**Hand-over after the visit to the switch-cabinet builder**

They need an enclosure fan heater: a small mains unit that clips on the cabinet's rail and warms and stirs the air, so that neither dew nor frost settles on the switchgear. Volume is 20,000 a year. It is a middle-priced product: cost matters, but a heater that fails in an outdoor cabinet costs them a site visit.

**Duty**
- 230 V, 50 Hz, at least 220 W of heat. The cabinet's thermostat switches it, behind an existing 2 A slow fuse.
- At least 20 m³/h through the heater, blowing upwards.
- If the air stops, it must make itself safe, then recover without a visit.
- Surfaces that a hand can brush: no more than 70 °C in cabinet air of 20 °C.
- Earthed (Class I), IP20.

**Fit**
- Upright on EN 60715 rail, 35 x 7.5 or 35 x 15, with lips 1 or 1.5 mm thick.
- No more than 115 mm along the rail, 105 mm deep including whatever grips the rail, and 205 mm high. Under 1.3 kg.
- On and off the rail by hand, without tools, at no more than 100 N. A 60 N pull on the cable must not bring it off.
- Three-core cable from below, usually H05VV-F 3G1.5, 7 to 9.4 mm over the sheath. Some sites use cords down to 4 mm.
- An electrician must be able to change the fan without cutting a lead.

**Our side**
We are a metal-section and plastics shop with our own presses. Two limits: our coil winder does not take heating alloys, and long metal sections must be ordered within a few tenths of the shape they have in the finished product. Any forming after that is ours.

# The design

## What the brief comes down to

At 230 V, 250 W leaves some margin over 220 W and draws 250/230 = 1.09 A. A small fan adds 0.08 A, so the 2 A fuse sees 1.17 A.

At 25 m³/h, 250 W warms the air by 250/(1.2 x 1005 x 0.0069) = 30 K. Fan, housing and terminals therefore belong upstream of the heat.

The rail grip has a window. It must hold the weight of 12 N plus 60 N, 72 N in all, yet let go for a hand push under 100 N.

## Getting 250 W into the air without live metal in it

| Choice | Options | Decision |
|---|---|---|
| Heat source | PTC stones; bare wire in the air; wire on mica between metal webs | Wire on mica. PTC stones draw several times their running current when cold, which puts the 2 A fuse at risk at each start. Bare wire puts live metal in the air path, where dew and dust reach it. |
| Heat sink | Two finned halves screwed together; one hollow section pressed shut | One section. Screws must stand outside the 55 mm element, so they press its edges and leave the middle strands loosest. |
| Fan position | Top; bottom | Bottom. On top it would run in air 30 K warmer. |
| Rail grip | Plastic foot; metal clip with steel spring | Metal. The grip sits on the hot wall under constant spring load, where plastic creeps. |

The winding is nickel-chromium, 0.2 mm, 34.7 Ω/m. Twenty-eight turns over a height of 105 mm take 6.0 m: 208 Ω cold, 212 Ω hot, and 230²/212 = 250 W. Each turn has its own notch at 1.4 mm pitch. The CNC wire former leads the wire round the card, since the winder cannot.

Contact decides the wire's temperature. The flux is 250/(2 x 0.0394 x 0.106) = 30 kW/m². Through 0.5 mm of mica at 0.5 W/mK that costs 30 K. A tenth of a millimetre of air at 0.035 W/mK would cost nearly 90 K more, so the element must be squeezed.

## A section that closes on its element

The profile is 80 mm square and 136 mm long. Two 2.5 mm webs, 56 mm wide, face each other across a 2.4 mm slot. Seven fins on each web make fourteen. V-shaped folds in the front and back walls are all that joins the halves.

An open section, closed once, would be simplest, but sections must arrive near their final shape. So it is extruded closed, mandrels open the slot by 0.6 mm, the element slides in, and a press on the corners shuts it. The folds yield and absorb the tolerances. Walls and fins stay sprung and hold the webs with an estimated 2 kN, still to be tested. Three details serve this:
- the folds are rounded to 1.5 mm, because they bend there;
- each web is extruded with a 0.1 mm crown, so that it also presses the middle strands;
- the screw ports start 0.2 mm further out and are pressed in to the fan's 71.5 mm pitch.

Tags, rivets and welds end 17.5 mm above the foot, inside a relief milled 20 mm high. Of the element, only mica and wire lie between the webs.

The open section is a little over 4,000 mm². Wetted surface is about 0.18 m², so at 25 W/m²K the metal runs 250/(0.18 x 25) = about 56 K above the air in its channels. That air is on average 15 K warmer than the intake, so the metal stands about 70 K above the intake. The coefficient is uncertain.

## When the fan stops

A bought bimetal cut-out sits in heat-conducting silicone in a C channel of the profile. It opens at 110 °C and resets itself. It breaks only the winding. The fan is wired in parallel and goes on cooling if it can.

## A jacket over the hot metal

At about 90 °C the bare profile would miss the 70 °C limit by 20 K. A moulded jacket therefore stands 4 to 5 mm off three of its walls. About 14 W/m²K cross that gap and at least 10 leave the outside, so the jacket comes to 20 + 70 x 14/24 = 61 °C. It stays under 70 °C until the metal passes 105 °C. The base's upper 20 mm lie less than a millimetre off the profile and would reach about 75 °C, so the jacket hangs over them too.

Its grille stands 7 mm above the fin ends, in air of about 50 °C, with its bars over the fins. About 3,300 mm² stay open, which 25 m³/h passes at 2.1 m/s for some 2 Pa. Four more of the fan's screws hold the jacket in the upper ends of the screw ports. Their heads are as hot as the metal, so they are sunk 3.4 mm.

The side towards the rail stays open. Tilting the heater off swings the jacket's top back by about 8 mm, so it ends 1.3 mm past the profile. That leaves about 1 mm to the plate behind a 7.5 mm rail.

## Base, grille and cable

The base wraps the 80 x 80 x 38 fan and the lowest 20 mm of the profile. An 85 mm outside leaves a 1.7 mm wall with 0.5° draft. Six rings of 3.7 mm slots open about 2,900 mm², against 2,950 mm² between the fan's hub and duct. The inner three lie under the hub, so their air must first pass sideways through the 3.5 mm below the fan.

The terminals stand in front, level with the fan's upper end and below the winding. Under the fan they would block the intake. The cable clamp is reversible: its saddle takes 7 to 9.4 mm, its toothed back 3 to 7 mm.

## Holding on the rail

The heater's middle hangs 43 mm in front of the rail, so its load pulls the top outwards and presses the bottom in. The upper hook is therefore the deeper, 2.2 mm against 1.5 mm. A strip spring in the upper hook stands on the rail's edge and lifts the heater, which keeps the lower hook behind its lip.

The spring gives an estimated 54 N on the rail and 24.4 N/mm. Clearing the lower lip takes 1.35 mm: 54 + 1.35 x 24.4 = 87 N. Less the weight, the hand or cable must supply 75 N.

## Pieces and processes at 20,000 a year

| Piece | Material | Process and what it asks |
|---|---|---|
| Profile | aluminium 6063-T6 | extruded, milled, anodised; open screw ports, rounded folds |
| Rail clip | aluminium 6063-T6 | extruded, sawn, drilled, spring pocket milled open, anodised; one constant outline |
| Clip spring | spring steel | strip bent soft, then hardened; all bends in one plane |
| Element card, mica sheets | mica sheet | blanked; teeth and holes in one stroke |
| Element tags | nickel alloy 200 | blanked |
| Heating winding | nichrome | wire former |
| Base, terminal cover, cable clamp, jacket | PA6-GF30 V0 | injection moulded; draft 0.5 to 1° on main walls, a front slide for the base |
| Top cap | PPS-GF40 | injection moulded, parted lengthwise |
| Label | polyester film | die cut |

Fan, cut-out, terminal strip, screws, rivets, washers, spring pins and clinch nut are bought.

## Order of assembly

1. Clinch the earth nut in the profile.
2. Wind the card, weld the wire to the tags, rivet on the mica sheets and weld on the leads.
3. Slide element and cut-out in together, since a short link ties them. Press the profile shut and bed the cap in silicone.
4. Pin the spring in the clip, screw the clip on and screw the first earth lead to the profile.
5. Screw the fan's upper flange to the profile, the driver passing through the lower flange's holes. Screw on the fan's earth lead and push on its receptacles.
6. Stake the terminal strip to the base, slide the base over the fan and drive four screws from below.
7. Connect and test, then fit clamp and cover. Lower the jacket over the profile, drive its four screws from above and stick the label on its grille.

## Verdict on each target

| Target | Verdict |
|---|---|
| 115 x 105 x 205 mm | met: 104 along the rail, 95 deep with clip, 190 high |
| Under 1.3 kg | met: 1.2 kg (profile about 0.65, fan 0.31, jacket 0.1) |
| At least 220 W at 230 V | met: 250 W |
| 2 A slow fuse | met: 1.17 A |
| 20 m³/h upwards | to be tested: the fan gives 48 free, an estimated 25 through the fins, less a little for the jacket's grille |
| Safe without air, self-recovering | to be tested: the cut-out opens at 110 °C, only about 20 K above the metal's estimated running temperature in air of 20 °C, so a warm cabinet may trip it early; if it does, the profile needs more fin surface or more air, as a later cut-out would heat the jacket further |
| Surface at most 70 °C | missed behind a 15 mm rail, where a finger can reach the bare back at about 90 °C. The jacket is estimated at 61 °C, but with the fan stopped it reaches 20 + 90 x 14/24 = 72.5 °C before the cut-out opens, so its gap must grow. The metal under it runs at 20 + 70 = 90 °C, and more if heat transfer is poor, which can burn a hand; as the jacket slows the air and keeps heat in the metal, surface temperature, airflow and the cut-out's margin must be tested with it fitted |
| Class I | both metal bodies earthed on their own screws; resistance to be tested |
| IP20 | met for the 12.5 mm ball and the 12 mm test finger: the jacket's 7 mm gaps stop them above, 3.7 mm slots below |
| Rail, both lips | met: hook slots of 1.7 mm take lips of 1 and 1.5 mm, and the hooks reach 5.4 mm back, within a 7.5 mm rail |
| By hand, at most 100 N | to be tested: release estimated at 75 N, clipping on at 50 to 80 N |
| 60 N cable pull | to be tested: 72 N against 87 N when central, but the cable hangs 48 mm to one side |
| Cables | met for size: 3 to 9.4 mm; the clamp's grip is to be tested |
| Fan change without cutting | met: the leads come off at the screw terminals, the receptacles and the fan's earth screw; eight screws hold base and fan |
| Middle price | not costed: pieces, bought parts and assembly must be priced at 20,000 a year |
| Life in an outdoor cabinet | not shown: fan bearings, winding and cut-out cycles must be worked out or tested |

Trade-offs, and points still open:
- A failed winding means a new profile, because the press closes it for good.
- The folds are strained an estimated 13 to 15%, above the 8 to 12% that 6063-T6 stretches in a tensile test. They need a wider radius, or softening at the folds alone so that walls and fins stay sprung, and cracking must be checked on first parts.
- The off-centre cable pull cocks the heater by about 3° onto one spring stop. That stop lies 0.6 mm past release, so only the lower hook's far end still holds: the cable must enter nearer the clip's middle, or the clip become wider. On a thin rail it can nod by about 1°.
- The terminal cover opens along the rail. The fitter needs free space on that side, or wires the heater before clipping it on.
- The profile's back stays bare and hot. It stands 11 to 18 mm off the mounting plate, too close for a hand, but behind a 15 mm rail a finger can reach it. It needs a guard that still clears the plate on tilting.

design.py (build123d, millimetres) builds the pieces and their assembly, and ends with product, the parts list, where each made piece names the folder of its shop programs. Its other words: bodies: what moves as one, the first standing still; joins: how the copies of a body hold; joints: a tree, each at 0 in the pose drawn; after: joints that move first; flexible: thin and springy; order: each copy with the way it comes from, and how far; show: about six seconds of the product at work; stands: false if it is held, hung or bolted down; mounted: what a wall, door or bench holds; set: formed after fitting; in_place: wound, tied or threaded where it sits; yearly: how many are made in a year; spec: the ratings, loads, sizes and flows of such a product; tools: tool points with their payload; harnesses: wires and cables with their ends, holds and runs, cut to length.

FILE: design.py
"""Enclosure fan heater, 230 V 250 W, for a 35 mm rail."""
from math import cos, radians, sin, tan

from build123d import *


# Fan, 80 mm frame, bought
FAN, FAN_H, FAN_PITCH, FAN_HOLE, FAN_FLANGE = 80, 38, 71.5, 4.3, 4.5
DUCT, HUB, STRUT_W, STRUT_H, BLADES = 76, 45, 4.8, 4, 5
FAN_Z = 6
EARTH_BOSS, EARTH_BOSS_UP = 5.5, 22
FAN_EARTH = Rot(Z=-45) * Pos(DUCT / 2 + EARTH_BOSS, 0, EARTH_BOSS_UP) * Rot(Y=90)
FAN_TABS, TAB_W, TAB_T, TAB_H, TAB_PITCH = Rot(Z=-132) * Pos(FAN / 2 + 4, 0, 8), 2.8, 0.5, 6, 6
CORNERS = [(i * FAN_PITCH / 2, j * FAN_PITCH / 2) for i in (-1, 1) for j in (-1, 1)]

# Profile
SIDE, LENGTH, SKIN, CORNER_R, ROOT_R = 80, 136, 2.3, 3, 0.5
HALF, INSIDE = SIDE / 2, SIDE / 2 - SKIN
FOOT_Z = FAN_Z + FAN_H
TOP_Z = FOOT_Z + LENGTH
WEB_T, WEB_W = 2.5, 56
FIN_T, FIN_PITCH, FIN_TIP, ELBOW = 1.7, 9, 26, 21  # no 12.5 ball enters (IP20)
FOLD_W, FOLD_DEPTH, FOLD_R = 8.6, 4.5, 1.5
FLUTE_W, FLUTE_DEPTH, FLUTE_PITCH, FIRST_FLUTE = 4, 0.6, 8, 9
PORT_D, PORT_BOSS, PORT_SLIT = 3.6, 7.4, 1.8  # the small hollows beside each port are open slits
SEAT_X = HALF - FLUTE_DEPTH
PAD_T, PAD_W = 5.5, 8
HOLDER_T, HOLDER_W, HOLDER_MOUTH = 5.5, 8, 4.4
HOLDER_X, HOLDER_Y = INSIDE - HOLDER_T / 2, 2 * FIN_PITCH + (FIN_T + HOLDER_W) / 2
M4, M4_CORE, M4_CLEAR, THREAD_DEPTH = 4, 3.3, 4.5, 9  # holes for clip and earth
CHANNEL_W, CHANNEL_H, CHANNEL_REACH = 12, 20, 27  # milled way for the leads
EARTH_X, EARTH_UP, CLINCH_HOLE = FIRST_FLUTE + FLUTE_PITCH / 2, 15, 5.4
CROWN = 0.1  # of each web as extruded, so that it presses evenly once it lies flat on the element
CREASE = 0.2  # the folds end this much deeper than extruded; mandrels open them for the element, in place of an open die
DRAW_IN = 0.2  # the ports are extruded this much further out, and the press brings them to the fan's pitch

# Element, heights from the profile's foot
CARD_T, SHEET_T, COIL_WIRE, TURNS, COIL_PITCH = 1, 0.5, 0.2, 28, 1.4  # 6 m of NiCr 80/20, 208 ohm cold and 212 hot
SLOT = CARD_T + 2 * (COIL_WIRE + SHEET_T)
MICA_W, CARD_LOW, MICA_TOP = 55, 0.5, 133
COIL_W, COIL_LOW, COIL_H = (TURNS + 1) * COIL_PITCH, 22, 105
TOOTH_W, TOOTH_H, WIRE_END, WIRE_END_ANGLE = 1, 1.1, 11, 15
TAG_Y, TAG_W, TAG_H, TAG_LOW, TAIL_W, TAIL_H = 14, 13, 12, 4, 6, 13.5  # tags, rivets and welds lie below the webs
SHEET_LOW = TAG_LOW + TAG_H
RIVET_D, RIVET_WALL, RIVET_HEAD, RIVET_WASHER_T = 2, 0.3, 3, 0.3
RIVETS = [((COIL_W + MICA_W) / 4, up) for up in (7, 13)]
GRIP = CARD_T + COIL_WIRE + SHEET_T + 2 * RIVET_WASHER_T
CUTOUT_T, CUTOUT_W, CUTOUT_H, CUTOUT_UP = 5.1, 7.6, 22, 22

# Top cap
CAP_W, CAP_T, CAP_LEG, CAP_INSIDE = 11, 2, 24, WEB_W + 0.6
CAP_L = CAP_INSIDE + 2 * CAP_T
KEY_T, KEY_L, KEY_H = 1.6, 50, 2.5  # lies in the silicone, with play in the slot
LABEL_W, LABEL_L, LABEL_T = 8.5, 54, 0.1

# Base
BASE, BASE_H, BASE_R, FOOT_R, FLOOR, RIM = 85, 64, 5, 0.8, 2.5, 2
BASE_WALL, LEAST_DRAFT = 1.7, 0.5  # all that fan and profile leave of the 85
SHOULDER = BASE_H - RIM
WALL, DRAFT = 2, 1
GRILLE_R, GRILLE_PITCH, GRILLE_GAP, RINGS, SPOKE = 8.5, 5.3, 3.7, 6, 2
POST_D, POST_HOLE, HEAD_BORE, HEAD_SEAT = 13.8, 5.2, 9.8, 3.8
SILL = 33  # lower edge of the window for the leads, on both sides of the terminal strip
BOSS_D, PILOT, SCREW_CLEAR = 6.4, 2.4, 3.4
ENTRY_D, ENTRY_Y = 10, -47.7  # takes H05VV-F 3G1.5

# Cable clamp: its saddle takes cords of 7 to 9.4; turned over, its bridge takes 3 to 7
CLAMP_Y, CLAMP_Z, CLAMP_PITCH, CLAMP_GAP = -47.5, 7.5, 17, 4.5
CLAMP_L, CLAMP_W, CLAMP_T, SADDLE, BITE = 24.5, 9, 3, 1.5, 0.6

# Terminal strip, bought
POLE, STRIP_W, STRIP_H, STRIP_BODY, STRIP_HOLE = 8, 16.5, 13, 6.4, 2.7
TUBE_D, TUBE_L, TUBE_BORE, TUBE_UP, TOWER_PITCH = 4.4, 12.5, 2.8, 3.4, 8.4
STRIP_Y, STRIP_Z = -42.2, 43  # leaves 23 above the cable clamp to spread the cores
PEG_D, PEG_HEAD, PEG_HEAD_H = 2.5, 4.4, 1

# Terminal cover
COVER_W, COVER_H, COVER_R, ROOF_SLOPE = 61, 67, 6, 4
FRONT_Y, BACK_Y, SEAM_Y, SEAM_R = -57.5, -HALF - 0.5, -47, 4
CHIN_H, CHIN_ANGLE, TONGUE_W = 14, 30, 30
SCREW_PITCH, SCREW_Z, RECESS_D, RECESS_DEPTH = 40, 19, 7, 2.8
LINE_W, LINE_TOP, LINE_R, LINE_T, MARK, MARK_PITCH, MARK_DEPTH = 50, 24.3, 5, 0.8, 2.2, 5, 0.5
GATE_Z = 33
RIB_Z, RIB_PITCH, RIB_W, RIB_T, RIB_REACH = 54, 53, 4, 1.4, 2.5
FRAME_INSIDE = COVER_W - 2 * WALL - 0.2

# Jacket, heights from the profile's upper end
JACKET_OUT, JACKET_WALL, JACKET_H, JACKET_L = 3.5, 1.5, 10, LENGTH + 2  # hangs over the base's upper part, which is hot too
JACKET_BACK, JACKET_FIT = HALF + 1.3, 0.7  # the heater still tilts off a 7.5 rail; flanges at the back keep the walls off the metal
JACKET_POST, JACKET_SEAT, JACKET_BORE = 12, 3.5, 8.6
GRATE_T, GRATE_BAR, GRATE_SPINE = 3, 2, 12  # the spine carries the label

# Rail clip for EN 60715 TH 35; its origin is the middle of the rail's front face
RAIL_Z, RAIL_RECESS, CLIP_W, CLIP_T, CLIP_OUT = 120, 35.2, 38, 3.7, 5.4
RAIL_X = SEAT_X + CLIP_T
LIP_SLOT, HOOK_T, HOOK_REACH = 1.7, 2, 2.2  # for lips of 1 and 1.5
CATCH_REACH, CATCH_RAMP, WEDGE_W, WEDGE_H = 1.5, 27, 0.9, 0.6  # the lower hook's floor wedges the lip against the plate
SPRING_W, SPRING_T, SPRING_L, SPRING_ARCH, LOOP_R = 4.5, 1, 29, 9, 3.4
ARM, ARM_ANGLE, SPRING_FREE = 14, 12, 6  # 43 N as drawn, 54 N on the rail, 87 N to release, 100 N at the stop
POCKET_X, POCKET_W, POCKET_H, POCKET_LOW = 0.5, SPRING_W + 0.3, 10.65, 17.1  # the rail lifts the spring 0.45 off the pocket's floor
HOOK_BACK = POCKET_X + POCKET_W / 2 + HOOK_T
PIN_D, PIN_L, PIN_PITCH, PIN_UP = 1.5, 8, 28, 21.3  # inside the spring's loops; they stop it 0.6 past release

WASHER_T, LUG_T = 0.5, 0.8
UP, DOWN = (Align.CENTER, Align.CENTER, Align.MIN), (Align.CENTER, Align.CENTER, Align.MAX)
FROM_LEFT, FROM_RIGHT, FROM_BELOW = (Align.MIN, Align.CENTER), (Align.MAX, Align.CENTER), (Align.CENTER, Align.MIN)


def facing(y, z=0):
    """A plane that looks to the front."""
    return Plane((0, y, z), (1, 0, 0), (0, -1, 0))


def is_sharp(vertex, edges):
    a, b = [e % t for e in edges for t in (0, 1) if (e @ t - Vector(vertex)).length < 1e-4]
    return a.cross(b).length > 0.1


def profile_section(shut=True):
    """Two finned halves joined by V folds. A press on the corners closes the folds 0.8 past touch,
    whatever slot and element measure; walls and fins stay sprung and hold the webs on it with 2 kN."""
    root, mouth, depth = SLOT / 2, FOLD_W / 2, FOLD_DEPTH if shut else FOLD_DEPTH - CREASE
    with BuildSketch() as section:
        RectangleRounded(SIDE, SIDE, CORNER_R)
        Rectangle(2 * INSIDE, 2 * INSIDE, mode=Mode.SUBTRACT)
        split(bisect_by=Plane.YZ.offset(mouth))
        with Locations((root, 0)):
            Rectangle(ELBOW - root, 2 * INSIDE, align=FROM_LEFT)  # the outer fins turn to the front and back walls
            Rectangle(ELBOW - root, WEB_W - 2 * FIN_T, align=FROM_LEFT, mode=Mode.SUBTRACT)
            with GridLocations(0, INSIDE + WEB_W / 2, 1, 2):
                Rectangle(ELBOW - root - FIN_T, INSIDE - WEB_W / 2, align=FROM_LEFT, mode=Mode.SUBTRACT)
            Rectangle(WEB_T, WEB_W, align=FROM_LEFT)
            with GridLocations(0, 2 * FIN_PITCH, 1, 3):
                Rectangle(INSIDE - root, FIN_T, align=FROM_LEFT)
            with GridLocations(0, 2 * FIN_PITCH, 1, 2):
                SlotOverall(FIN_TIP - root, FIN_T, align=FROM_LEFT)
        with Locations((INSIDE, 0)):  # pad for the clip's screw
            Rectangle(PAD_T, PAD_W, align=FROM_RIGHT)
        with Locations((HOLDER_X, -HOLDER_Y), (HOLDER_X, HOLDER_Y)):  # C channels; one holds the cut-out
            RectangleRounded(HOLDER_T + 2 * FIN_T, HOLDER_W + 2 * FIN_T, 1.5)
            Rectangle(HOLDER_T, HOLDER_W, mode=Mode.SUBTRACT)
            Rectangle(HOLDER_T, HOLDER_MOUTH, align=FROM_RIGHT, mode=Mode.SUBTRACT)
        with Locations(*CORNERS[2:]):  # screw ports, open to the inside
            RectangleRounded(PORT_BOSS, PORT_BOSS, 1.2)
            with Locations((0 if shut else DRAW_IN, 0)):
                Circle(PORT_D / 2, mode=Mode.SUBTRACT)
            Rectangle(PORT_BOSS, PORT_SLIT, align=FROM_RIGHT, mode=Mode.SUBTRACT)
        outline = edges()
        fillet([v for v in vertices() if (v.X > mouth + 1 or abs(v.Y) < INSIDE - 1) and is_sharp(v, outline)], ROOT_R)
        with Locations(*[(FIRST_FLUTE + k * FLUTE_PITCH, y) for k in range(4) for y in (-HALF, HALF)]):
            Rectangle(FLUTE_W, 2 * FLUTE_DEPTH, mode=Mode.SUBTRACT)
        with Locations((HALF, 0)):
            with GridLocations(0, FLUTE_PITCH, 1, 9):
                Rectangle(2 * FLUTE_DEPTH, FLUTE_W, mode=Mode.SUBTRACT)
            Rectangle(2 * FLUTE_DEPTH, CLIP_W + 0.6, mode=Mode.SUBTRACT)  # the seat keeps the clip from turning
        if not shut:
            crown = [(root + CROWN * ((k / 4) ** 2 - 1 / 3), k * WEB_W / 8) for k in range(-4, 5)]
            Polygon((root + WEB_T / 2, 0), *crown[-2:0:-1], align=None)
            Polygon((0, -WEB_W / 2), *crown, (0, WEB_W / 2), align=None, mode=Mode.SUBTRACT)
        mirror(about=Plane.YZ)
        with Locations(Pos(0, HALF), Rot(Z=180) * Pos(0, HALF)):
            Polygon((mouth, 0), (0, -depth), (-mouth, 0), (-mouth, -SKIN), (0, -depth - SKIN), (mouth, -SKIN), align=None)
        fillet(vertices().filter_by_position(Axis.X, -0.1, 0.1), FOLD_R)  # the folds bend here
    return section.sketch


def make_profile(shut=True):
    section = profile_section(shut)
    with BuildPart() as profile:
        extrude(section, LENGTH, dir=(0, 0, 1))
        with BuildSketch():
            SlotCenterPoint((0, -CHANNEL_REACH / 2), (0, CHANNEL_REACH), CHANNEL_W)
            with Locations((EARTH_X, -HALF)):  # flat seat for the earth lug
                Rectangle(FLUTE_PITCH, 2 * FLUTE_DEPTH)
        extrude(amount=CHANNEL_H, mode=Mode.SUBTRACT)
        with Locations(facing(-HALF, EARTH_UP) * Pos(EARTH_X, 0)):
            Hole(CLINCH_HOLE / 2, SKIN)
        with Locations(Plane.YZ.offset(SEAT_X) * Pos(0, RAIL_Z - FOOT_Z)):
            CounterBoreHole(M4_CORE / 2, M4 / 2, THREAD_DEPTH, THREAD_DEPTH + 1.5)
    return profile.part


def make_card():
    with BuildPart() as card:
        with BuildSketch():
            with Locations((0, CARD_LOW)):
                Rectangle(MICA_W, MICA_TOP - CARD_LOW, align=FROM_BELOW)
            Rectangle(COIL_W, COIL_LOW, align=FROM_BELOW, mode=Mode.SUBTRACT)  # the two ears carry the tags
            with Locations((0, COIL_LOW + COIL_H)):
                Rectangle(COIL_W - COIL_PITCH, COIL_LOW, align=FROM_BELOW, mode=Mode.SUBTRACT)
            fillet(vertices(), 0.5)
            for edge, teeth in ((Pos(0, COIL_LOW) * Rot(Z=180), TURNS), (Pos(0, COIL_LOW + COIL_H), TURNS - 1)):
                with Locations(edge), GridLocations(COIL_PITCH, 0, teeth, 1):  # each turn has its own notch
                    Trapezoid(TOOTH_W, TOOTH_H, 80, align=FROM_BELOW)
            with Locations(*RIVETS, *[(-y, up) for y, up in RIVETS]):
                Circle(RIVET_D / 2 + 0.1, mode=Mode.SUBTRACT)
        extrude(amount=CARD_T)
    return card.part


def winding_path():
    """Wound lengthwise from notch to notch. Each end passes through its last notch and lies on
    the inner face of a tag, where the card is cut away."""
    r, end_r = (CARD_T + COIL_WIRE) / 2, (CARD_T - COIL_WIRE) / 2
    notches = [Vector(0, (k - TURNS) * COIL_PITCH / 2, COIL_H + r if k % 2 else -r) for k in range(2 * TURNS + 1)]
    with BuildLine() as path:
        for k, (start, end) in enumerate(zip(notches, notches[1:])):
            face, way = Vector((-1) ** k * r, 0), (end - start).normalized()
            strand = Line(start + face + way * r, end + face - way * r)
            TangentArc(start, strand @ 0, tangent=face)
            TangentArc(strand @ 1, end, tangent=way)
        for side, notch in ((-1, notches[0]), (1, notches[-1])):
            way = Vector(0, 0, -1).rotate(Axis.X, -side * WIRE_END_ANGLE)
            bend = TangentArc(notch, notch + (way + (side, 0, 0)) * end_r, tangent=(side, 0, 0))
            Line(bend @ 1, bend @ 1 + way * WIRE_END)
    return path.wire()


def make_winding():
    path = winding_path()
    with BuildPart() as winding:
        with BuildSketch(Plane(path @ 0, z_dir=path % 0)):
            Circle(COIL_WIRE / 2)
        sweep(path=path)
    return winding.part


def make_tag():
    with BuildPart() as tag:
        with BuildSketch():
            Rectangle(TAG_W, TAG_H, align=Align.MIN)
            Rectangle(TAIL_W, TAIL_H, align=Align.MIN)  # stands free of the card: winding and lead are spot-welded on it
            fillet(vertices(), 0.5)
            with Locations((-TAG_Y, -TAG_LOW)), Locations(*RIVETS):
                Circle(RIVET_D / 2 + 0.05, mode=Mode.SUBTRACT)
        extrude(amount=COIL_WIRE)
    return tag.part


def make_mica_sheet():
    with BuildPart() as sheet:
        with BuildSketch():
            with Locations((0, SHEET_LOW)):
                Rectangle(MICA_W, MICA_TOP - SHEET_LOW, align=FROM_BELOW)
            with Locations((COIL_W / 2, CARD_LOW)):  # this ear is riveted over the tag
                Rectangle((MICA_W - COIL_W) / 2, SHEET_LOW, align=Align.MIN)
            fillet(vertices(), 1)
            with Locations(*RIVETS):
                Circle(RIVET_D / 2 + 0.1, mode=Mode.SUBTRACT)
        extrude(amount=SHEET_T)
    return sheet.part


def make_cap():
    with BuildPart() as cap:
        with BuildSketch(Plane.YZ), Locations((0, -CAP_LEG)):  # legs over the slot's open edges
            RectangleRounded(CAP_L, CAP_LEG + CAP_T, 0.8, align=FROM_BELOW)
            Rectangle(CAP_INSIDE, CAP_LEG, align=FROM_BELOW, mode=Mode.SUBTRACT)
            fillet(vertices().filter_by_position(Axis.Y, -0.1, 0.1), 0.2)
        extrude(amount=CAP_W / 2, both=True, taper=LEAST_DRAFT)
        fillet(cap.edges().filter_by(Axis.Y).filter_by(lambda e: abs(e.center().X) > 1 and e.center().Z > 1), 0.6)
        with Locations((0, 0, -KEY_H)):
            Box(KEY_T, KEY_L, KEY_H + CAP_T / 2, align=UP)
    return cap.part


def make_label():
    with BuildPart() as label:
        with BuildSketch():
            RectangleRounded(LABEL_W, LABEL_L, 1)
        extrude(amount=LABEL_T)
    return label.part


def base_body(inset=0, low=0, high=BASE_H):
    """The drafted square of the base or the jacket, or of the room in it."""
    inset += (BASE_H - low) * tan(radians(LEAST_DRAFT))
    with BuildPart() as body:
        with BuildSketch(Plane.XY.offset(low)):
            RectangleRounded(BASE - 2 * inset, BASE - 2 * inset, BASE_R - inset)
        extrude(amount=high - low)
        draft(body.faces().filter_by(Axis.Z, reverse=True), Plane.XY.offset(low), -LEAST_DRAFT)
    return body.part


def behind_seam():
    """What belongs to the base, seen from the side."""
    with BuildPart() as room:
        with BuildSketch(Plane.YZ):
            with Locations((SEAM_Y, SHOULDER)):
                RectangleRounded(2 * BASE, 2 * BASE, SEAM_R, align=(Align.MIN, Align.MAX))
        extrude(amount=BASE, both=True)
    return room.part


def make_base(staked=True):
    outside, room, seam = base_body(), base_body(BASE_WALL, FLOOR), behind_seam()
    outside = fillet(outside.edges().group_by(Axis.Z)[0], FOOT_R)
    frame = cover_body() & seam
    root = -HALF - 1
    with BuildPart() as base:
        add(frame)
        with BuildSketch(facing(SEAM_Y, WALL)):
            RectangleRounded(FRAME_INSIDE, 2 * BASE_H, 1, align=FROM_BELOW)
        extrude(amount=SEAM_Y - BACK_Y, taper=DRAFT, mode=Mode.SUBTRACT)
        add(outside)
        chamfer(base.edges().group_by(Axis.Z)[-1], 0.7, RIM - 0.1, reference=base.faces().sort_by(Axis.Z)[-1])
        add(room, mode=Mode.SUBTRACT)
        with BuildSketch(Plane.XY.offset(FLOOR)):  # intake grille
            for k in reversed(range(RINGS)):
                Circle(GRILLE_R + k * GRILLE_PITCH + GRILLE_GAP)
                Circle(GRILLE_R + k * GRILLE_PITCH, mode=Mode.SUBTRACT)
            with PolarLocations(0, 4, angular_range=180):
                Rectangle(BASE, SPOKE, mode=Mode.SUBTRACT)
        extrude(amount=-FLOOR, mode=Mode.SUBTRACT)
        with BuildSketch(Plane.XY.offset(FLOOR)):  # posts under the fan
            with Locations(*CORNERS):
                Circle(POST_D / 2)
            RectangleRounded(SIDE + 2, SIDE + 2, CORNER_R, mode=Mode.INTERSECT)
        extrude(amount=FAN_Z - FLOOR, taper=DRAFT)
        with Locations(*CORNERS):
            Cone(HEAD_BORE / 2 + 0.1, HEAD_BORE / 2, HEAD_SEAT, align=UP, mode=Mode.SUBTRACT)
            Cylinder(POST_HOLE / 2, FAN_Z, align=UP, mode=Mode.SUBTRACT)
        with BuildSketch(facing(-FAN / 2, SILL)):
            Rectangle(COVER_W - 3 * WALL, BASE_H, align=FROM_BELOW)
            Rectangle(3 * POLE, STRIP_Z + 4 - SILL, align=FROM_BELOW, mode=Mode.SUBTRACT)
            fillet(vertices(), 2)
        extrude(amount=3, mode=Mode.SUBTRACT)
        for pitch, z, top, floor in ((SCREW_PITCH, SCREW_Z, FRONT_Y + RECESS_DEPTH + WALL, root - 1), (CLAMP_PITCH, CLAMP_Z, CLAMP_Y, -FAN / 2)):
            with Locations(facing(root, z)), GridLocations(pitch, 0, 2, 1):
                Cone(BOSS_D / 2 + 0.2, BOSS_D / 2, root - top, align=UP)
            with Locations(facing(floor, z)), GridLocations(pitch, 0, 2, 1):
                Cone(PILOT / 2 - 0.06, PILOT / 2 + 0.06, floor - top, align=UP, mode=Mode.SUBTRACT)
        with BuildSketch(facing(root, CLAMP_Z)):  # the rib that bites the cable's sheath
            Rectangle(CLAMP_PITCH - BOSS_D + 1, RIB_T)
        extrude(amount=root - CLAMP_Y - CLAMP_GAP, taper=DRAFT)
        with Locations((0, ENTRY_Y, 0)):
            Cylinder(ENTRY_D / 2, 3 * WALL, mode=Mode.SUBTRACT)
        with Locations(facing(STRIP_Y, STRIP_Z)):  # upright seat and pegs for the terminal strip
            Box(3 * POLE + 6, 2 * STRIP_W, 1, align=UP, mode=Mode.SUBTRACT)
            with GridLocations(POLE, 0, 2, 1):
                Cylinder(PEG_D / 2, STRIP_BODY + (0 if staked else PEG_HEAD_H * (PEG_HEAD / PEG_D) ** 2), align=UP)
                if staked:
                    with Locations((0, 0, STRIP_BODY)):
                        Cylinder(PEG_HEAD / 2, PEG_HEAD_H, align=UP)
    return base.part


def cover_body(inset=0):
    """The terminal box, or the room in it."""
    front, back = FRONT_Y + inset, BACK_Y
    roof, chin = COVER_H - inset, CHIN_H + inset * tan(radians(CHIN_ANGLE / 2))
    with BuildPart() as tongue:
        with BuildSketch(facing(back, inset)):
            Rectangle(TONGUE_W - 2 * inset, SCREW_Z, align=FROM_BELOW)
        extrude(amount=back - front, taper=DRAFT)
        fillet(tongue.edges().filter_by(lambda e: e.center().Y < back - 1), WALL + 0.3 - inset)
    with BuildPart() as body:
        with BuildSketch(Plane.YZ):
            Polygon((back, 0), (back, roof), (front, roof - (back - front) * tan(radians(ROOF_SLOPE))),
                    (front, chin), (front + chin * tan(radians(CHIN_ANGLE)), 0), align=None)
            fillet(vertices().group_by(Axis.X)[0].sort_by(Axis.Y)[-1], COVER_R - inset)
        extrude(amount=COVER_W, both=True)
        with BuildSketch(facing(back, inset)):
            Rectangle(COVER_W - 2 * inset, 2 * COVER_H, align=FROM_BELOW)
        extrude(amount=back - front, taper=DRAFT, mode=Mode.INTERSECT)
        fillet(body.edges().filter_by(lambda e: abs(e.center().X) > 1 and e.center().Y < back - 1 and e.center().Z > 2 * WALL), 0.8)
        add(tongue.part)
    return body.part


def cover_room():
    """All that the cover leaves free: its inside, the base and the cable entry."""
    inside, seam = cover_body(WALL), behind_seam()
    with BuildPart() as room:
        add([inside, seam])
        Box(2 * BASE, BASE + 0.4, BASE_H + 0.2, align=UP)
        with BuildSketch():
            SlotCenterPoint((0, SEAM_Y), (0, ENTRY_Y), ENTRY_D)
        extrude(amount=1.5 * WALL, both=True)
    return room.part


def make_cover():
    outside, room = cover_body(), cover_room()
    inner = FRONT_Y + WALL
    with BuildPart() as cover:
        add(outside)
        add(room, mode=Mode.SUBTRACT)
        for y, slimmer, height in ((inner, 0, SEAM_Y - inner), (SEAM_Y, 0.3, RIB_REACH)):  # ribs reach into the base and locate the top
            with BuildSketch(facing(y, RIB_Z).reverse()), GridLocations(RIB_PITCH, 0, 2, 1):
                Rectangle(RIB_W - 2 * slimmer, RIB_T - slimmer)
            extrude(amount=height, taper=LEAST_DRAFT)
        with Locations(facing(inner - 1, SCREW_Z).reverse()), GridLocations(SCREW_PITCH, 0, 2, 1):
            Cone(RECESS_D / 2 + 1.7, RECESS_D / 2 + 1.5, RECESS_DEPTH + 1, align=UP)
        with Locations(facing(FRONT_Y, SCREW_Z)):
            with GridLocations(SCREW_PITCH, 0, 2, 1):
                CounterBoreHole(SCREW_CLEAR / 2, RECESS_D / 2, RECESS_DEPTH)
            with GridLocations(MARK_PITCH, 0, 5, 1):
                Box(MARK, MARK, 2 * MARK_DEPTH, mode=Mode.SUBTRACT)
        with BuildSketch(facing(FRONT_Y)):  # a groove round screws and marks
            RectangleRounded(LINE_W, 2 * LINE_TOP, LINE_R)
            offset(amount=-LINE_T, mode=Mode.SUBTRACT)
        extrude(amount=-MARK_DEPTH, mode=Mode.SUBTRACT)
        with Locations(facing(FRONT_Y, GATE_Z)):  # dimple at the gate
            Cone(0.9, 1.7, 0.8, mode=Mode.SUBTRACT)
    return cover.part


def make_jacket():
    """A hood round the hot metal, open towards the rail. It is drawn upside down, from the profile's upper end."""
    under = GRATE_T - JACKET_H
    outside = base_body(-JACKET_OUT, -JACKET_H, JACKET_L)
    outside = fillet(outside.edges().group_by(Axis.Z)[0], FOOT_R)
    behind = Box(SIDE, 2 * BASE, 4 * BASE, align=(Align.MIN, Align.CENTER, Align.CENTER))
    room = base_body(JACKET_WALL - JACKET_OUT, under, JACKET_L) - Pos(JACKET_BACK - JACKET_WALL, 0) * behind
    opening = Pos(FIN_PITCH, 0) * base_body(JACKET_FIT, under, JACKET_L)  # between the flanges at the back
    with BuildPart() as jacket:
        add(outside)
        add(room, mode=Mode.SUBTRACT)
        add(opening, mode=Mode.SUBTRACT)
        with BuildSketch(Plane.XY.offset(-JACKET_H)):  # the bars lie over the fins
            for rows, pitch, length in ((6, FIN_PITCH, 32), (2, 7 * FIN_PITCH, 22)):
                with GridLocations(GRATE_SPINE + length, pitch, 2, rows):
                    RectangleRounded(length, FIN_PITCH - GRATE_BAR, 1)
        extrude(amount=GRATE_T, mode=Mode.SUBTRACT)
        with BuildSketch(Plane.XY.offset(-JACKET_H)), Locations(*CORNERS):  # posts on the profile's screw ports
            RectangleRounded(JACKET_POST, JACKET_POST, 1)
        extrude(amount=JACKET_H, taper=LEAST_DRAFT)
        with Locations(*[(x, y, -JACKET_H) for x, y in CORNERS]):  # the screws' hot heads are sunk
            Cone(JACKET_BORE / 2, JACKET_BORE / 2 - 0.1, JACKET_H - JACKET_SEAT, align=UP, mode=Mode.SUBTRACT)
            Cylinder(M4_CLEAR / 2, JACKET_H + 1, align=UP, mode=Mode.SUBTRACT)
        with Locations((0, HALF, TOP_Z - COVER_H - 2)):  # room for the terminal box
            Box(COVER_W + 4, SIDE, LENGTH, align=(Align.CENTER, Align.MIN, Align.MIN), mode=Mode.SUBTRACT)
        add(Pos(JACKET_BACK, 0) * behind, mode=Mode.SUBTRACT)
    return jacket.part


def saddle():
    """The cord's bed in the clamp: two lands kink it over the base's rib."""
    with BuildPart() as bed:
        for depth, length in ((SADDLE, 2 * CLAMP_W), (SADDLE + BITE, CLAMP_W - 3)):
            with Locations(facing(0, depth - ENTRY_D / 2)):
                Cylinder(ENTRY_D / 2, length)
    return bed.part


def make_cable_clamp():
    bed, bridge = saddle(), CLAMP_PITCH - BOSS_D - 1
    with BuildPart() as clamp:
        with BuildSketch():
            RectangleRounded(CLAMP_L, CLAMP_W, 3)
        extrude(amount=CLAMP_T, taper=DRAFT)
        with BuildSketch(Plane.XY.offset(CLAMP_T)):
            Rectangle(bridge, CLAMP_W - 0.4)
        extrude(amount=SADDLE, taper=10)
        with BuildSketch(Plane.XY.offset(CLAMP_T + SADDLE)), GridLocations(0, CLAMP_W - 3, 1, 2):  # teeth for thin cables
            Rectangle(bridge - 1, 1.6)
        extrude(amount=BITE, taper=30)
        add(bed, mode=Mode.SUBTRACT)
        with GridLocations(CLAMP_PITCH, 0, 2, 1):
            Hole(SCREW_CLEAR / 2)
    return clamp.part


def clip_section():
    edge, top = RAIL_RECESS / 2, POCKET_LOW + POCKET_H + HOOK_T
    lip, tooth, land = edge - HOOK_REACH, CATCH_REACH - edge, LIP_SLOT + 0.4
    toe = tooth - (CLIP_OUT - land) * tan(radians(CATCH_RAMP))
    with BuildSketch() as section:
        Polygon((-CLIP_T, -edge - HOOK_T), (land, -edge - HOOK_T), (CLIP_OUT, toe - 3), (CLIP_OUT, toe), (land, tooth), (LIP_SLOT, tooth),
                (LIP_SLOT, WEDGE_H - edge), (LIP_SLOT - WEDGE_W, -edge), (0, -edge), (0, edge), (LIP_SLOT, edge), (LIP_SLOT, lip + 0.8),
                (LIP_SLOT + 0.5, lip), (CLIP_OUT, lip), (CLIP_OUT, edge), (HOOK_BACK, edge + 1.5), (HOOK_BACK, top), (-CLIP_T, top), align=None)
        fillet(vertices().group_by(Axis.Y)[-1], HOOK_T)
        fillet(vertices().filter_by(lambda v: v.X > HOOK_BACK - 0.1 and (0 < v.Y < PIN_UP or v.Y < toe - 1)), 1)
        outline = edges()
        fillet([v for v in vertices() if v.X > -0.1 and v.Y < POCKET_LOW and is_sharp(v, outline)], 0.2)
        with Locations((POCKET_X, POCKET_LOW)):
            RectangleRounded(POCKET_W, POCKET_H, 0.2, align=FROM_BELOW, mode=Mode.SUBTRACT)
    return section.sketch


def make_rail_clip():
    section = clip_section()
    with BuildPart() as clip:
        extrude(section, CLIP_W / 2, both=True)
        with Locations(Plane.YZ):
            Hole(M4_CLEAR / 2)
            with Locations((PIN_UP, -PIN_PITCH / 2), (PIN_UP, PIN_PITCH / 2)):
                Hole(PIN_D / 2)
    return clip.part


def spring_path():
    """An arched strip: its two loops stand on the rail's edge, its ends bear on the pocket's roof."""
    with BuildLine() as path:
        back = JernArc((0, 0), (1, 0), SPRING_L / 2 / radians(SPRING_ARCH), -SPRING_ARCH)
        loop = JernArc(back @ 1, back % 1, LOOP_R, 180 + SPRING_ARCH - ARM_ANGLE)
        PolarLine(loop @ 1, ARM, 180 - ARM_ANGLE)
        mirror(about=Plane.YZ)
    return path.wire()


def make_clip_spring():
    path = spring_path()
    with BuildPart() as spring:
        with BuildSketch(Plane(path @ 0, (0, 0, 1), path % 0)):
            Rectangle(SPRING_W, SPRING_T)
        sweep(path=path)
    return spring.part


# Bought parts
def make_fan_frame():
    """The outlet, with the standing motor plate, is at the top."""
    with BuildPart() as frame:
        with BuildSketch(Plane.XY, Plane.XY.offset(FAN_H - FAN_FLANGE)):
            RectangleRounded(FAN, FAN, 3.5)
            with Locations(*CORNERS):
                Circle(FAN_HOLE / 2, mode=Mode.SUBTRACT)
        extrude(amount=FAN_FLANGE)
        Cylinder(FAN / 2 - 0.2, FAN_H, align=UP)
        Hole(DUCT / 2)
        with BuildSketch(Plane.XY.offset(FAN_H)):
            Circle(HUB / 2)
            with PolarLocations(0, 3, -90):
                Rectangle(DUCT / 2 + 0.5, STRUT_W, align=FROM_LEFT)
        extrude(amount=-STRUT_H)
        with Locations(FAN_EARTH):
            Cylinder(4, EARTH_BOSS - 1, align=DOWN)
            Hole(M4 / 2, EARTH_BOSS + 1)
        with Locations(FAN_TABS):  # insulating block with two tabs
            with Locations((-1.5, 0)):
                Box(8, 2 * TAB_PITCH, 4, align=DOWN)
            with GridLocations(0, TAB_PITCH, 1, 2):
                Box(TAB_T, TAB_W, TAB_H, align=UP)
    return frame.part


def make_fan_rotor():
    low, high = 0.5, FAN_H - STRUT_H - 0.4
    middle, tip = (low + high) / 2, DUCT / 2 - 1
    with BuildPart() as blade:
        for r, lean in ((HUB / 2 - 6, 60), (tip + 1, 42)):
            with BuildSketch(Plane((r, 0, middle), (0, cos(radians(lean)), -sin(radians(lean))), (1, 0, 0))):
                Rectangle(30 if r < tip else 38, 1.2)
        loft()
        with Locations((0, 0, low)):
            Cylinder(tip, high - low, align=UP, mode=Mode.INTERSECT)
    with BuildPart() as rotor:
        with Locations((0, 0, low)):
            Cylinder(HUB / 2, high - low, align=UP)
        fillet(rotor.edges().group_by(Axis.Z)[0], 2)
        with PolarLocations(0, BLADES):
            add(blade.part)
    return rotor.part


def make_cutout():
    with BuildPart() as cutout:
        with BuildSketch():
            RectangleRounded(CUTOUT_T, CUTOUT_W, 1)
        extrude(amount=CUTOUT_H)
        chamfer(cutout.edges().group_by(Axis.Z)[-1], 0.6)
    return cutout.part


def make_strip_housing():
    with BuildPart() as housing:
        Box(3 * POLE - 3, 5, 2.5, align=UP)
        with GridLocations(POLE, 0, 3, 1):
            Box(POLE - 1, STRIP_W, STRIP_BODY, align=UP)
        with GridLocations(POLE, TOWER_PITCH, 3, 2):
            Cylinder(3, STRIP_H, align=UP)
            with Locations((0, 0, TUBE_UP)):
                Cylinder(2.15, STRIP_H, align=UP, mode=Mode.SUBTRACT)
        with GridLocations(POLE, 0, 2, 1):
            Hole(STRIP_HOLE / 2)
        with Locations(facing(0, TUBE_UP)), GridLocations(POLE, 0, 3, 1):
            Hole(TUBE_D / 2)
    return housing.part


def make_strip_insert():
    with BuildPart() as insert:
        with Locations(facing(0, TUBE_UP)):
            Cylinder(TUBE_D / 2, TUBE_L)
        with Locations(Plane.XY.offset(STRIP_H - 1.5).reverse()), GridLocations(0, TOWER_PITCH, 1, 2):
            Cylinder(1.25, STRIP_H - 1.5 - TUBE_UP, align=UP)
            Cylinder(2, 1.8, align=UP)
            Box(5, 0.8, 1.8, mode=Mode.SUBTRACT)
        with Locations(facing(0, TUBE_UP)):
            Hole(TUBE_BORE / 2)
    return insert.part


def make_screw(d, length, head_d=8, head_h=3.1, torx=False):
    tip, point = 0.38 * d, 0.12 * d
    with BuildPart() as screw:
        with BuildSketch(Plane.XZ):
            Polygon((0, -length), (tip, -length), (d / 2, point - length), (d / 2, 0), (head_d / 2, 0), (head_d / 2, head_h), (0, head_h), align=None)
            fillet(vertices().group_by(Axis.Y)[-1].sort_by(Axis.X)[-1], head_h / 2)
        revolve()
        if torx:
            with BuildSketch(Plane.XY.offset(head_h)):
                RegularPolygon(0.48 * d, 6)
            extrude(amount=-head_h / 2, mode=Mode.SUBTRACT)
        else:
            with BuildSketch(Plane.XZ, Plane.YZ):
                Polygon((0, 0.2 * head_h), (0.3 * head_d, head_h), (-0.3 * head_d, head_h), align=None)
            extrude(amount=d / 8, both=True, mode=Mode.SUBTRACT)
    return screw.part


def make_ring(outer, inner, height):
    with BuildPart() as ring:
        Cylinder(outer / 2, height, align=UP)
        Hole(inner / 2)
    return ring.part


def make_clinch_nut():
    with BuildPart() as nut:
        Cylinder(3.95, 2, align=UP)
        Cylinder(CLINCH_HOLE / 2, 0.9, align=DOWN)
        Hole(M4 / 2)
    return nut.part


def make_rivet():
    """A flanged tube, its other end rolled over."""
    with BuildPart() as rivet:
        Cylinder(RIVET_D / 2, GRIP, align=DOWN)
        with Locations((0, 0, 0), (0, 0, -GRIP - RIVET_WALL)):
            Cylinder(RIVET_HEAD / 2, RIVET_WALL, align=UP)
        Hole(RIVET_D / 2 - RIVET_WALL)
    return rivet.part


if __name__ == "__main__":
    foot = Pos(0, 0, FOOT_Z)
    sides = [foot * Rot(Z=a) * Plane.YZ.location for a in (180, 0)]  # the element's two faces
    rivets = [face * Pos(*at, SLOT / 2 + RIVET_WASHER_T) for face in sides for at in RIVETS]
    rail = Pos(RAIL_X, 0, RAIL_Z) * Rot(X=90)
    strip = facing(STRIP_Y, STRIP_Z).location
    earths = [Pos(EARTH_X, -SEAT_X, FOOT_Z + EARTH_UP) * Rot(X=90), Pos(0, 0, FAN_Z) * FAN_EARTH]
    tag, rivet, sheet, insert, spring = make_tag(), make_rivet(), make_mica_sheet(), make_strip_insert(), make_clip_spring()
    main_screw, base_screw = make_screw(M4, 16, torx=True), make_screw(4.8, 9.5, 9.5, 3.7)
    earth_screw, small_screw = make_screw(M4, 6), make_screw(3, 10, 5.3, 2)
    washer, rivet_washer, pin = make_ring(8, 4.3, WASHER_T), make_ring(5, 2.2, RIVET_WASHER_T), make_ring(PIN_D + 0.05, 0.9, PIN_L)
    assembly = Compound(children=[
        foot * make_profile(),  # Profile-1
        sides[1] * Pos(0, 0, -CARD_T / 2) * make_card(),  # Element card-1
        foot * Pos(0, 0, COIL_LOW) * make_winding(),  # Heating winding-1
        *[face * Pos(TAG_Y, TAG_LOW, CARD_T / 2) * tag for face in sides],  # Element tag
        *[face * Pos(0, 0, CARD_T / 2 + COIL_WIRE) * sheet for face in sides],  # Mica sheet
        *[place * rivet for place in rivets],  # Rivet
        *[place * Pos(Z=-depth) * rivet_washer for place in rivets for depth in (RIVET_WASHER_T, GRIP)],  # Rivet washer
        Pos(0, 0, TOP_Z) * make_cap(),  # Top cap-1
        Pos(0, 0, TOP_Z) * Rot(X=180) * make_jacket(),  # Jacket-1
        Pos(0, 0, TOP_Z + JACKET_H) * make_label(),  # Label-1
        foot * Pos(-HOLDER_X, -HOLDER_Y, CUTOUT_UP) * make_cutout(),  # Cut-out-1
        Pos(0, 0, FAN_Z) * make_fan_frame(),  # Fan frame-1
        Pos(0, 0, FAN_Z) * make_fan_rotor(),  # Fan rotor-1
        *[Pos(x, y, z) * Rot(X=turn) * main_screw for z, turn in ((FOOT_Z - FAN_FLANGE, 180), (TOP_Z + JACKET_SEAT, 0)) for x, y in CORNERS],  # Main screw
        Pos(0, 0, 0) * make_base(),  # Base-1
        *[Pos(x, y, HEAD_SEAT) * Rot(X=180) * base_screw for x, y in CORNERS],  # Base screw
        *[place * washer for place in (*earths, rail * Rot(Y=90))],  # Toothed washer
        *[place * Pos(0, 0, WASHER_T + LUG_T) * earth_screw for place in earths],  # Earth screw
        earths[0] * Pos(0, 0, FLUTE_DEPTH - SKIN) * Rot(X=180) * make_clinch_nut(),  # Earth nut-1
        strip * make_strip_housing(),  # Terminal strip-1
        *[strip * Pos(k * POLE, 0) * insert for k in (-1, 0, 1)],  # Terminal
        facing(CLAMP_Y, CLAMP_Z).location * make_cable_clamp(),  # Cable clamp-1
        *[Pos(s * CLAMP_PITCH / 2, CLAMP_Y - CLAMP_T, CLAMP_Z) * Rot(X=90) * small_screw for s in (-1, 1)],  # Clamp screw
        Pos(0, 0, 0) * make_cover(),  # Terminal cover-1
        *[Pos(s * SCREW_PITCH / 2, FRONT_Y + RECESS_DEPTH, SCREW_Z) * Rot(90, 0, 45) * small_screw for s in (-1, 1)],  # Cover screw
        rail * make_rail_clip(),  # Rail clip-1
        rail * Pos(POCKET_X, POCKET_LOW - spring.bounding_box().min.Y) * Rot(Y=90) * spring,  # Clip spring-1
        *[rail * Pos(HOOK_BACK, PIN_UP, s * PIN_PITCH / 2) * Rot(Y=-90) * pin for s in (-1, 1)],  # Spring pin
        rail * Pos(WASHER_T, 0) * Rot(Y=90) * make_screw(M4, 10),  # Clip screw-1
    ])


def copies(name, count):
    return [f"{name}-{k + 1}" for k in range(count)]


FAN_UNIT = "mains axial fan 80 x 80 x 38, 230 V 13 W, 48 m3/h, with two 2.8 x 0.5 tabs and M4 earth thread"
STRIP_UNIT = "screw terminal strip EN 60998, 3 poles at 8 mm, 450 V 24 A"
HOUSING = {"material": "PA6-GF30 V0", "finish": "#3a3637 plastic"}
PLASTICS_SCREW = {"bought": "thread-forming screw for plastics 3 x 10, pan head, blunt end", "material": "steel", "grams": 0.6,
                  "threads": [{"male": True, "d": 3, "pitch": -1.34, "from": [0, 0, 0], "to": [0, 0, -10]}]}
ABOVE, BELOW, FRONT, LEFT, RIGHT = [0, 0, 1], [0, 0, -1], [0, -1, 0], [-1, 0, 0], [1, 0, 0]
ASLANT = list(Plane(FAN_EARTH).z_dir)
HEATER_AMPS, FAN_AMPS, LEAD_Z = 1.09, 0.08, FOOT_Z + 16


def pole(n):
    """L, N, PE from the left; each takes two leads in a twin ferrule, and the supply from below."""
    return {"on": f"Terminal-{n}", "by": "ferrule", "at": [(n - 2) * POLE, STRIP_Y - TUBE_UP, STRIP_Z + TUBE_L / 2], "out": ABOVE, "after": "Base screw-4"}


def cutout_lead(side):
    """Both leads run 20 above the blades, and are too short to sag on to them."""
    return {"on": "Cut-out-1", "by": "lead", "at": [-HOLDER_X, side - HOLDER_Y, FOOT_Z + CUTOUT_UP], "out": BELOW, "after": "Cut-out-1"}


def fan_tab(side):
    """An insulated receptacle, so that the fan can be changed without cutting a lead."""
    return {"on": "Fan frame-1", "by": "spade 2.8", "at": (Pos(Z=FAN_Z) * FAN_TABS * Pos(0, side * TAB_PITCH / 2, 1)).position, "out": ABOVE}


def sleeved(*via):
    """Guards a lead from the profile's edges."""
    return {"via": list(via), "cover": "sleeve"}


def tag_weld(n, side):
    return {"on": f"Element tag-{n}", "by": "weld", "at": [side * 1.6, side * (TAG_Y + 2), FOOT_Z + TAG_LOW + 4], "out": [side * 0.4, -0.9, 0.2], "after": "Rivet-4"}


product = {
    "name": "Enclosure fan heater 250 W",
    "yearly": 20000,
    "pieces": {
        "Profile": {"folder": "profile", "material": "aluminium 6063-T6", "finish": "anodised aluminium", "set": True},
        "Element card": {"folder": "card", "material": "mica sheet", "finish": "mica"},
        "Heating winding": {"folder": "winding", "material": "nichrome", "finish": "steel", "flexible": True},  # wound taut on the card; the coil winder takes no nichrome, so the wire former leads it round
        "Element tag": {"folder": "tag", "material": "nickel alloy 200", "finish": "steel"},
        "Mica sheet": {"folder": "mica_sheet", "material": "mica sheet", "finish": "mica"},
        "Top cap": {"folder": "cap", "material": "PPS-GF40", "finish": "black plastic"},
        "Label": {"folder": "label", "material": "polyester film", "finish": "white plastic"},
        "Base": {"folder": "base", **HOUSING, "set": True},
        "Terminal cover": {"folder": "cover", **HOUSING},
        "Jacket": {"folder": "jacket", **HOUSING},
        "Cable clamp": {"folder": "cable_clamp", **HOUSING},
        "Rail clip": {"folder": "rail_clip", "material": "aluminium 6063-T6", "finish": "anodised aluminium"},
        "Clip spring": {"folder": "clip_spring", "material": "spring steel", "finish": "zinc steel"},
        "Fan frame": {"bought": FAN_UNIT, "material": "die-cast aluminium", "finish": "black paint", "grams": 192,
                      "threads": [{"male": False, "d": 4, "pitch": 0.7, "from": FAN_EARTH.position, "to": (FAN_EARTH * Pos(Z=-EARTH_BOSS)).position}]},
        "Fan rotor": {"bought": FAN_UNIT, "material": "steel hub with pa6 blades", "finish": "dark grey plastic", "grams": 118},
        "Cut-out": {"bought": "sleeved bimetal thermal cut-out, opens at 110 C, resets itself, 250 V 5 A, with leads", "material": "PPS", "finish": "white plastic", "grams": 3},
        "Terminal strip": {"bought": STRIP_UNIT, "material": "pa6", "finish": "white plastic", "grams": 2.6},
        "Terminal": {"bought": STRIP_UNIT, "material": "brass", "finish": "brass", "grams": 1.3},
        "Main screw": {"bought": "thread-forming screw DIN 7500 PE M4x16, Torx T20", "material": "steel", "finish": "zinc steel", "grams": 2.3,
                       "threads": [{"male": True, "d": 4, "pitch": -0.7, "from": [0, 0, 0], "to": [0, 0, -16]}]},
        "Base screw": {"bought": "tapping screw ISO 7049 ST4.8 x 9.5 F", "material": "steel", "finish": "zinc steel", "grams": 2.4,
                       "threads": [{"male": True, "d": 4.8, "pitch": -1.6, "from": [0, 0, 0], "to": [0, 0, -9.5]}]},
        "Earth screw": {"bought": "ISO7045 M4x6"},
        "Earth nut": {"bought": "CLINCH M4"},
        "Clip screw": {"bought": "ISO7045 M4x10"},
        "Clamp screw": {**PLASTICS_SCREW, "finish": "zinc steel"},
        "Cover screw": {**PLASTICS_SCREW, "finish": "blackened steel"},
        "Toothed washer": {"bought": "toothed lock washer DIN 6798 A 4.3", "material": "spring steel", "finish": "zinc steel", "grams": 0.1},
        "Spring pin": {"bought": "slotted spring pin ISO 8752 1.5 x 8", "material": "spring steel", "finish": "steel", "grams": 0.07},
        "Rivet": {"bought": "tubular rivet 2 x 0.3 x 3.5, DIN 7340, steel, grips 2.3", "material": "steel", "finish": "zinc steel", "grams": 0.06, "set": True},
        "Rivet washer": {"bought": "ISO7089 M2"},
    },
    "bodies": {"heater": ["Profile-1"], "rotor": ["Fan rotor-1"]},
    "joints": [{"name": "fan", "type": "hinge", "on": "heater", "moves": "rotor", "at": [0, 0, FAN_Z], "axis": ABOVE}],
    "joins": [
        *[[tag, "Heating winding-1", "weld"] for tag in copies("Element tag", 2)],  # spot welds
        *[["Profile-1", sheet, "crimp"] for sheet in copies("Mica sheet", 2)],  # the profile is pressed shut on the element
        ["Top cap-1", "Profile-1", "glue"],  # bedded in silicone, which seals the slot against drips
        ["Earth nut-1", "Profile-1", "press"],
        ["Label-1", "Jacket-1", "glue"],
        ["Cut-out-1", "Profile-1", "glue"],  # bedded in heat-conducting silicone
        ["Base-1", "Terminal strip-1", "stake"],
        *[[pin, "Rail clip-1", "press"] for pin in copies("Spring pin", 2)],
    ],
    "order": [
        {"put": ["Profile-1"]},
        {"put": ["Earth nut-1"], "path": [[0, 2, 0], [0, 0, -25]]},  # clinched on a horn that reaches in from the foot
        {"group": "element", "steps": [  # on pins through the rivet holes
            {"put": ["Element card-1"]},
            {"put": ["Heating winding-1"], "in_place": "wound"},
            {"put": ["Element tag-1"], "from": LEFT, "travel": 10},
            {"put": ["Element tag-2"], "from": RIGHT, "travel": 10},
            {"put": ["Mica sheet-1"], "from": LEFT, "travel": 10},
            {"put": ["Mica sheet-2"], "from": RIGHT, "travel": 10},
            {"put": [f"Rivet washer-{k}" for k in (1, 3, 6, 8)], "from": LEFT, "travel": 10},
            {"put": [f"Rivet washer-{k}" for k in (2, 4, 5, 7)], "from": RIGHT, "travel": 10},
            {"put": ["Rivet-1", "Rivet-2"], "from": LEFT, "travel": 10},
            {"put": ["Rivet-3", "Rivet-4"], "from": RIGHT, "travel": 10}]},
        {"put": ["@element", "Cut-out-1"], "from": BELOW, "travel": 140},  # their short link ties them; the slot stands 0.6 open, and is then pressed shut
        {"put": ["Top cap-1"], "from": ABOVE, "travel": 30},
        {"group": "clip", "steps": [
            {"put": ["Rail clip-1"]},
            {"put": ["Clip spring-1"], "from": FRONT, "travel": 45},
            {"put": copies("Spring pin", 2), "from": RIGHT, "travel": 10}]},
        {"put": ["@clip"], "from": RIGHT, "travel": 10},
        {"put": ["Toothed washer-3"], "from": RIGHT, "travel": 10},
        {"put": ["Clip screw-1"], "from": RIGHT, "travel": 20},
        {"put": ["Toothed washer-1"], "from": FRONT, "travel": 10},
        {"put": ["Earth screw-1"], "from": FRONT, "travel": 10},  # each earth screw goes in with its ring lug already on it
        {"put": ["Fan frame-1", "Fan rotor-1"], "from": BELOW, "travel": 20},
        # in from the side between the fan's flanges; the Torx blade reaches them through the lower flange's holes
        {"put": ["Main screw-1", "Main screw-2"], "path": [[0, 0, -17], [-12, 0, 0]]},
        {"put": ["Main screw-3", "Main screw-4"], "path": [[0, 0, -17], [12, 0, 0]]},
        {"put": ["Toothed washer-2"], "from": ASLANT, "travel": 20},
        {"put": ["Earth screw-2"], "from": ASLANT, "travel": 20},
        {"group": "base", "steps": [
            {"put": ["Base-1"]},
            {"put": ["Terminal strip-1", *copies("Terminal", 3)], "from": FRONT, "travel": 20}]},
        {"put": ["@base"], "from": BELOW, "travel": 70},
        {"put": copies("Base screw", 4), "from": BELOW, "travel": 20},
        {"put": ["Cable clamp-1"], "from": FRONT, "travel": 15},
        {"put": copies("Clamp screw", 2), "from": FRONT, "travel": 20},
        {"put": ["Terminal cover-1"], "from": FRONT, "travel": 25},
        {"put": copies("Cover screw", 2), "from": FRONT, "travel": 20},
        {"put": ["Jacket-1"], "from": ABOVE, "travel": 150},
        {"put": [f"Main screw-{k}" for k in range(5, 9)], "from": ABOVE, "travel": 20},
        {"put": ["Label-1"], "from": ABOVE, "travel": 10},
    ],
    "harnesses": [
        {"name": "Link", "after": "Cut-out-1",
         "ends": {"cutout": cutout_lead(1), "element": tag_weld(1, -1)},
         "runs": [sleeved("cutout", 42, [-17, -21, LEAD_Z], "element")],
         "wires": [["L1", "cutout.1", "element.1", "0.5 mm2 PTFE black", HEATER_AMPS]]},
        {"name": "Live", "after": "Main screw-4",
         "ends": {"pole": pole(1), "cutout": cutout_lead(-1), "fan": fan_tab(1)},
         "runs": [sleeved("cutout", 63, [-17, -24, LEAD_Z], [-3.5, -30, LEAD_Z], [-3.5, -39, LEAD_Z], "pole"),
                  sleeved("pole", 57, [-13, -47, LEAD_Z], [-19, -47, 50], [-21, -42, SILL + 3], "fan")],
         "wires": [["L", "pole.1", "cutout.1", "0.5 mm2 PTFE brown", HEATER_AMPS], ["L", "pole.1", "fan.1", "0.5 mm2 PTFE brown", FAN_AMPS]]},
        {"name": "Neutral", "after": "Main screw-4",
         "ends": {"pole": pole(2), "element": tag_weld(2, 1), "fan": fan_tab(-1)},
         "runs": [sleeved("element", 73, [3.5, -10, LEAD_Z - 3], [3, -36, LEAD_Z], "pole"),
                  sleeved("pole", 71, [-6, -51, LEAD_Z], [-21, -51, 50], [-25, -42, SILL + 3], "fan")],
         "wires": [["N", "pole.1", "element.1", "0.5 mm2 PTFE blue", HEATER_AMPS], ["N", "pole.1", "fan.1", "0.5 mm2 PTFE blue", FAN_AMPS]]},
        {"name": "Earth", "after": "Earth screw-2",
         "ends": {"pole": pole(3),
                  "profile": {"on": "Earth screw-1", "by": "ring M4", "at": [EARTH_X, -SEAT_X - WASHER_T, FOOT_Z + EARTH_UP], "out": [0.4, 0, -0.9], "row": FRONT},
                  "fan": {"on": "Earth screw-2", "by": "ring M4", "at": (Pos(Z=FAN_Z) * FAN_EARTH * Pos(Z=WASHER_T)).position, "out": [-0.7, -0.7, 0.5], "row": ASLANT}},
         "runs": [["profile", 46, [19, -47, 42], [18, -52, 50], [13, -49, LEAD_Z], "pole"], ["pole", 47, [14, -46, LEAD_Z], [23, -46, 48], [22, -42, SILL + 3], "fan"]],
         "wires": [["PE", "pole.1", f"{end}.1", "0.75 mm2 PTFE green-yellow"] for end in ("profile", "fan")]},
    ],
    "show": [{"move": {"fan": 2880}, "seconds": 6, "steady": True}],
    "stands": False,
    "mounted": ["Rail clip-1"],
    # The watts are the element's, the amps include the fan; the cabinet's 2 A slow fuse breaks the fault current, and its thermostat switches
    # The width is 89 without the rail clip
    "spec": {"size": [95, 104, 190], "grams": 1200, "volts": 230, "hz": 50, "watts": 250, "amps": 1.17, "ka": 1.5, "ip": 20, "cooling": "fan",
             "hot": {"Heating winding-1": 350},
             "loads": [{"on": "Cable clamp-1", "newtons": 60, "way": BELOW}, {"on": "Profile-1", "newtons": 50, "way": BELOW}],
             "mates": [["Rail clip-1", "DIN foot"]],
             "swap": {"pull": LEFT, "grip": "Base-1", "release": "press down against Clip spring-1 and tilt", "live": False, "tools": False},
             "flows": [{"of": "air", "in": [29.2, 12.1, 1], "out": [30, 12, TOP_Z + JACKET_H - 1]}]},
}
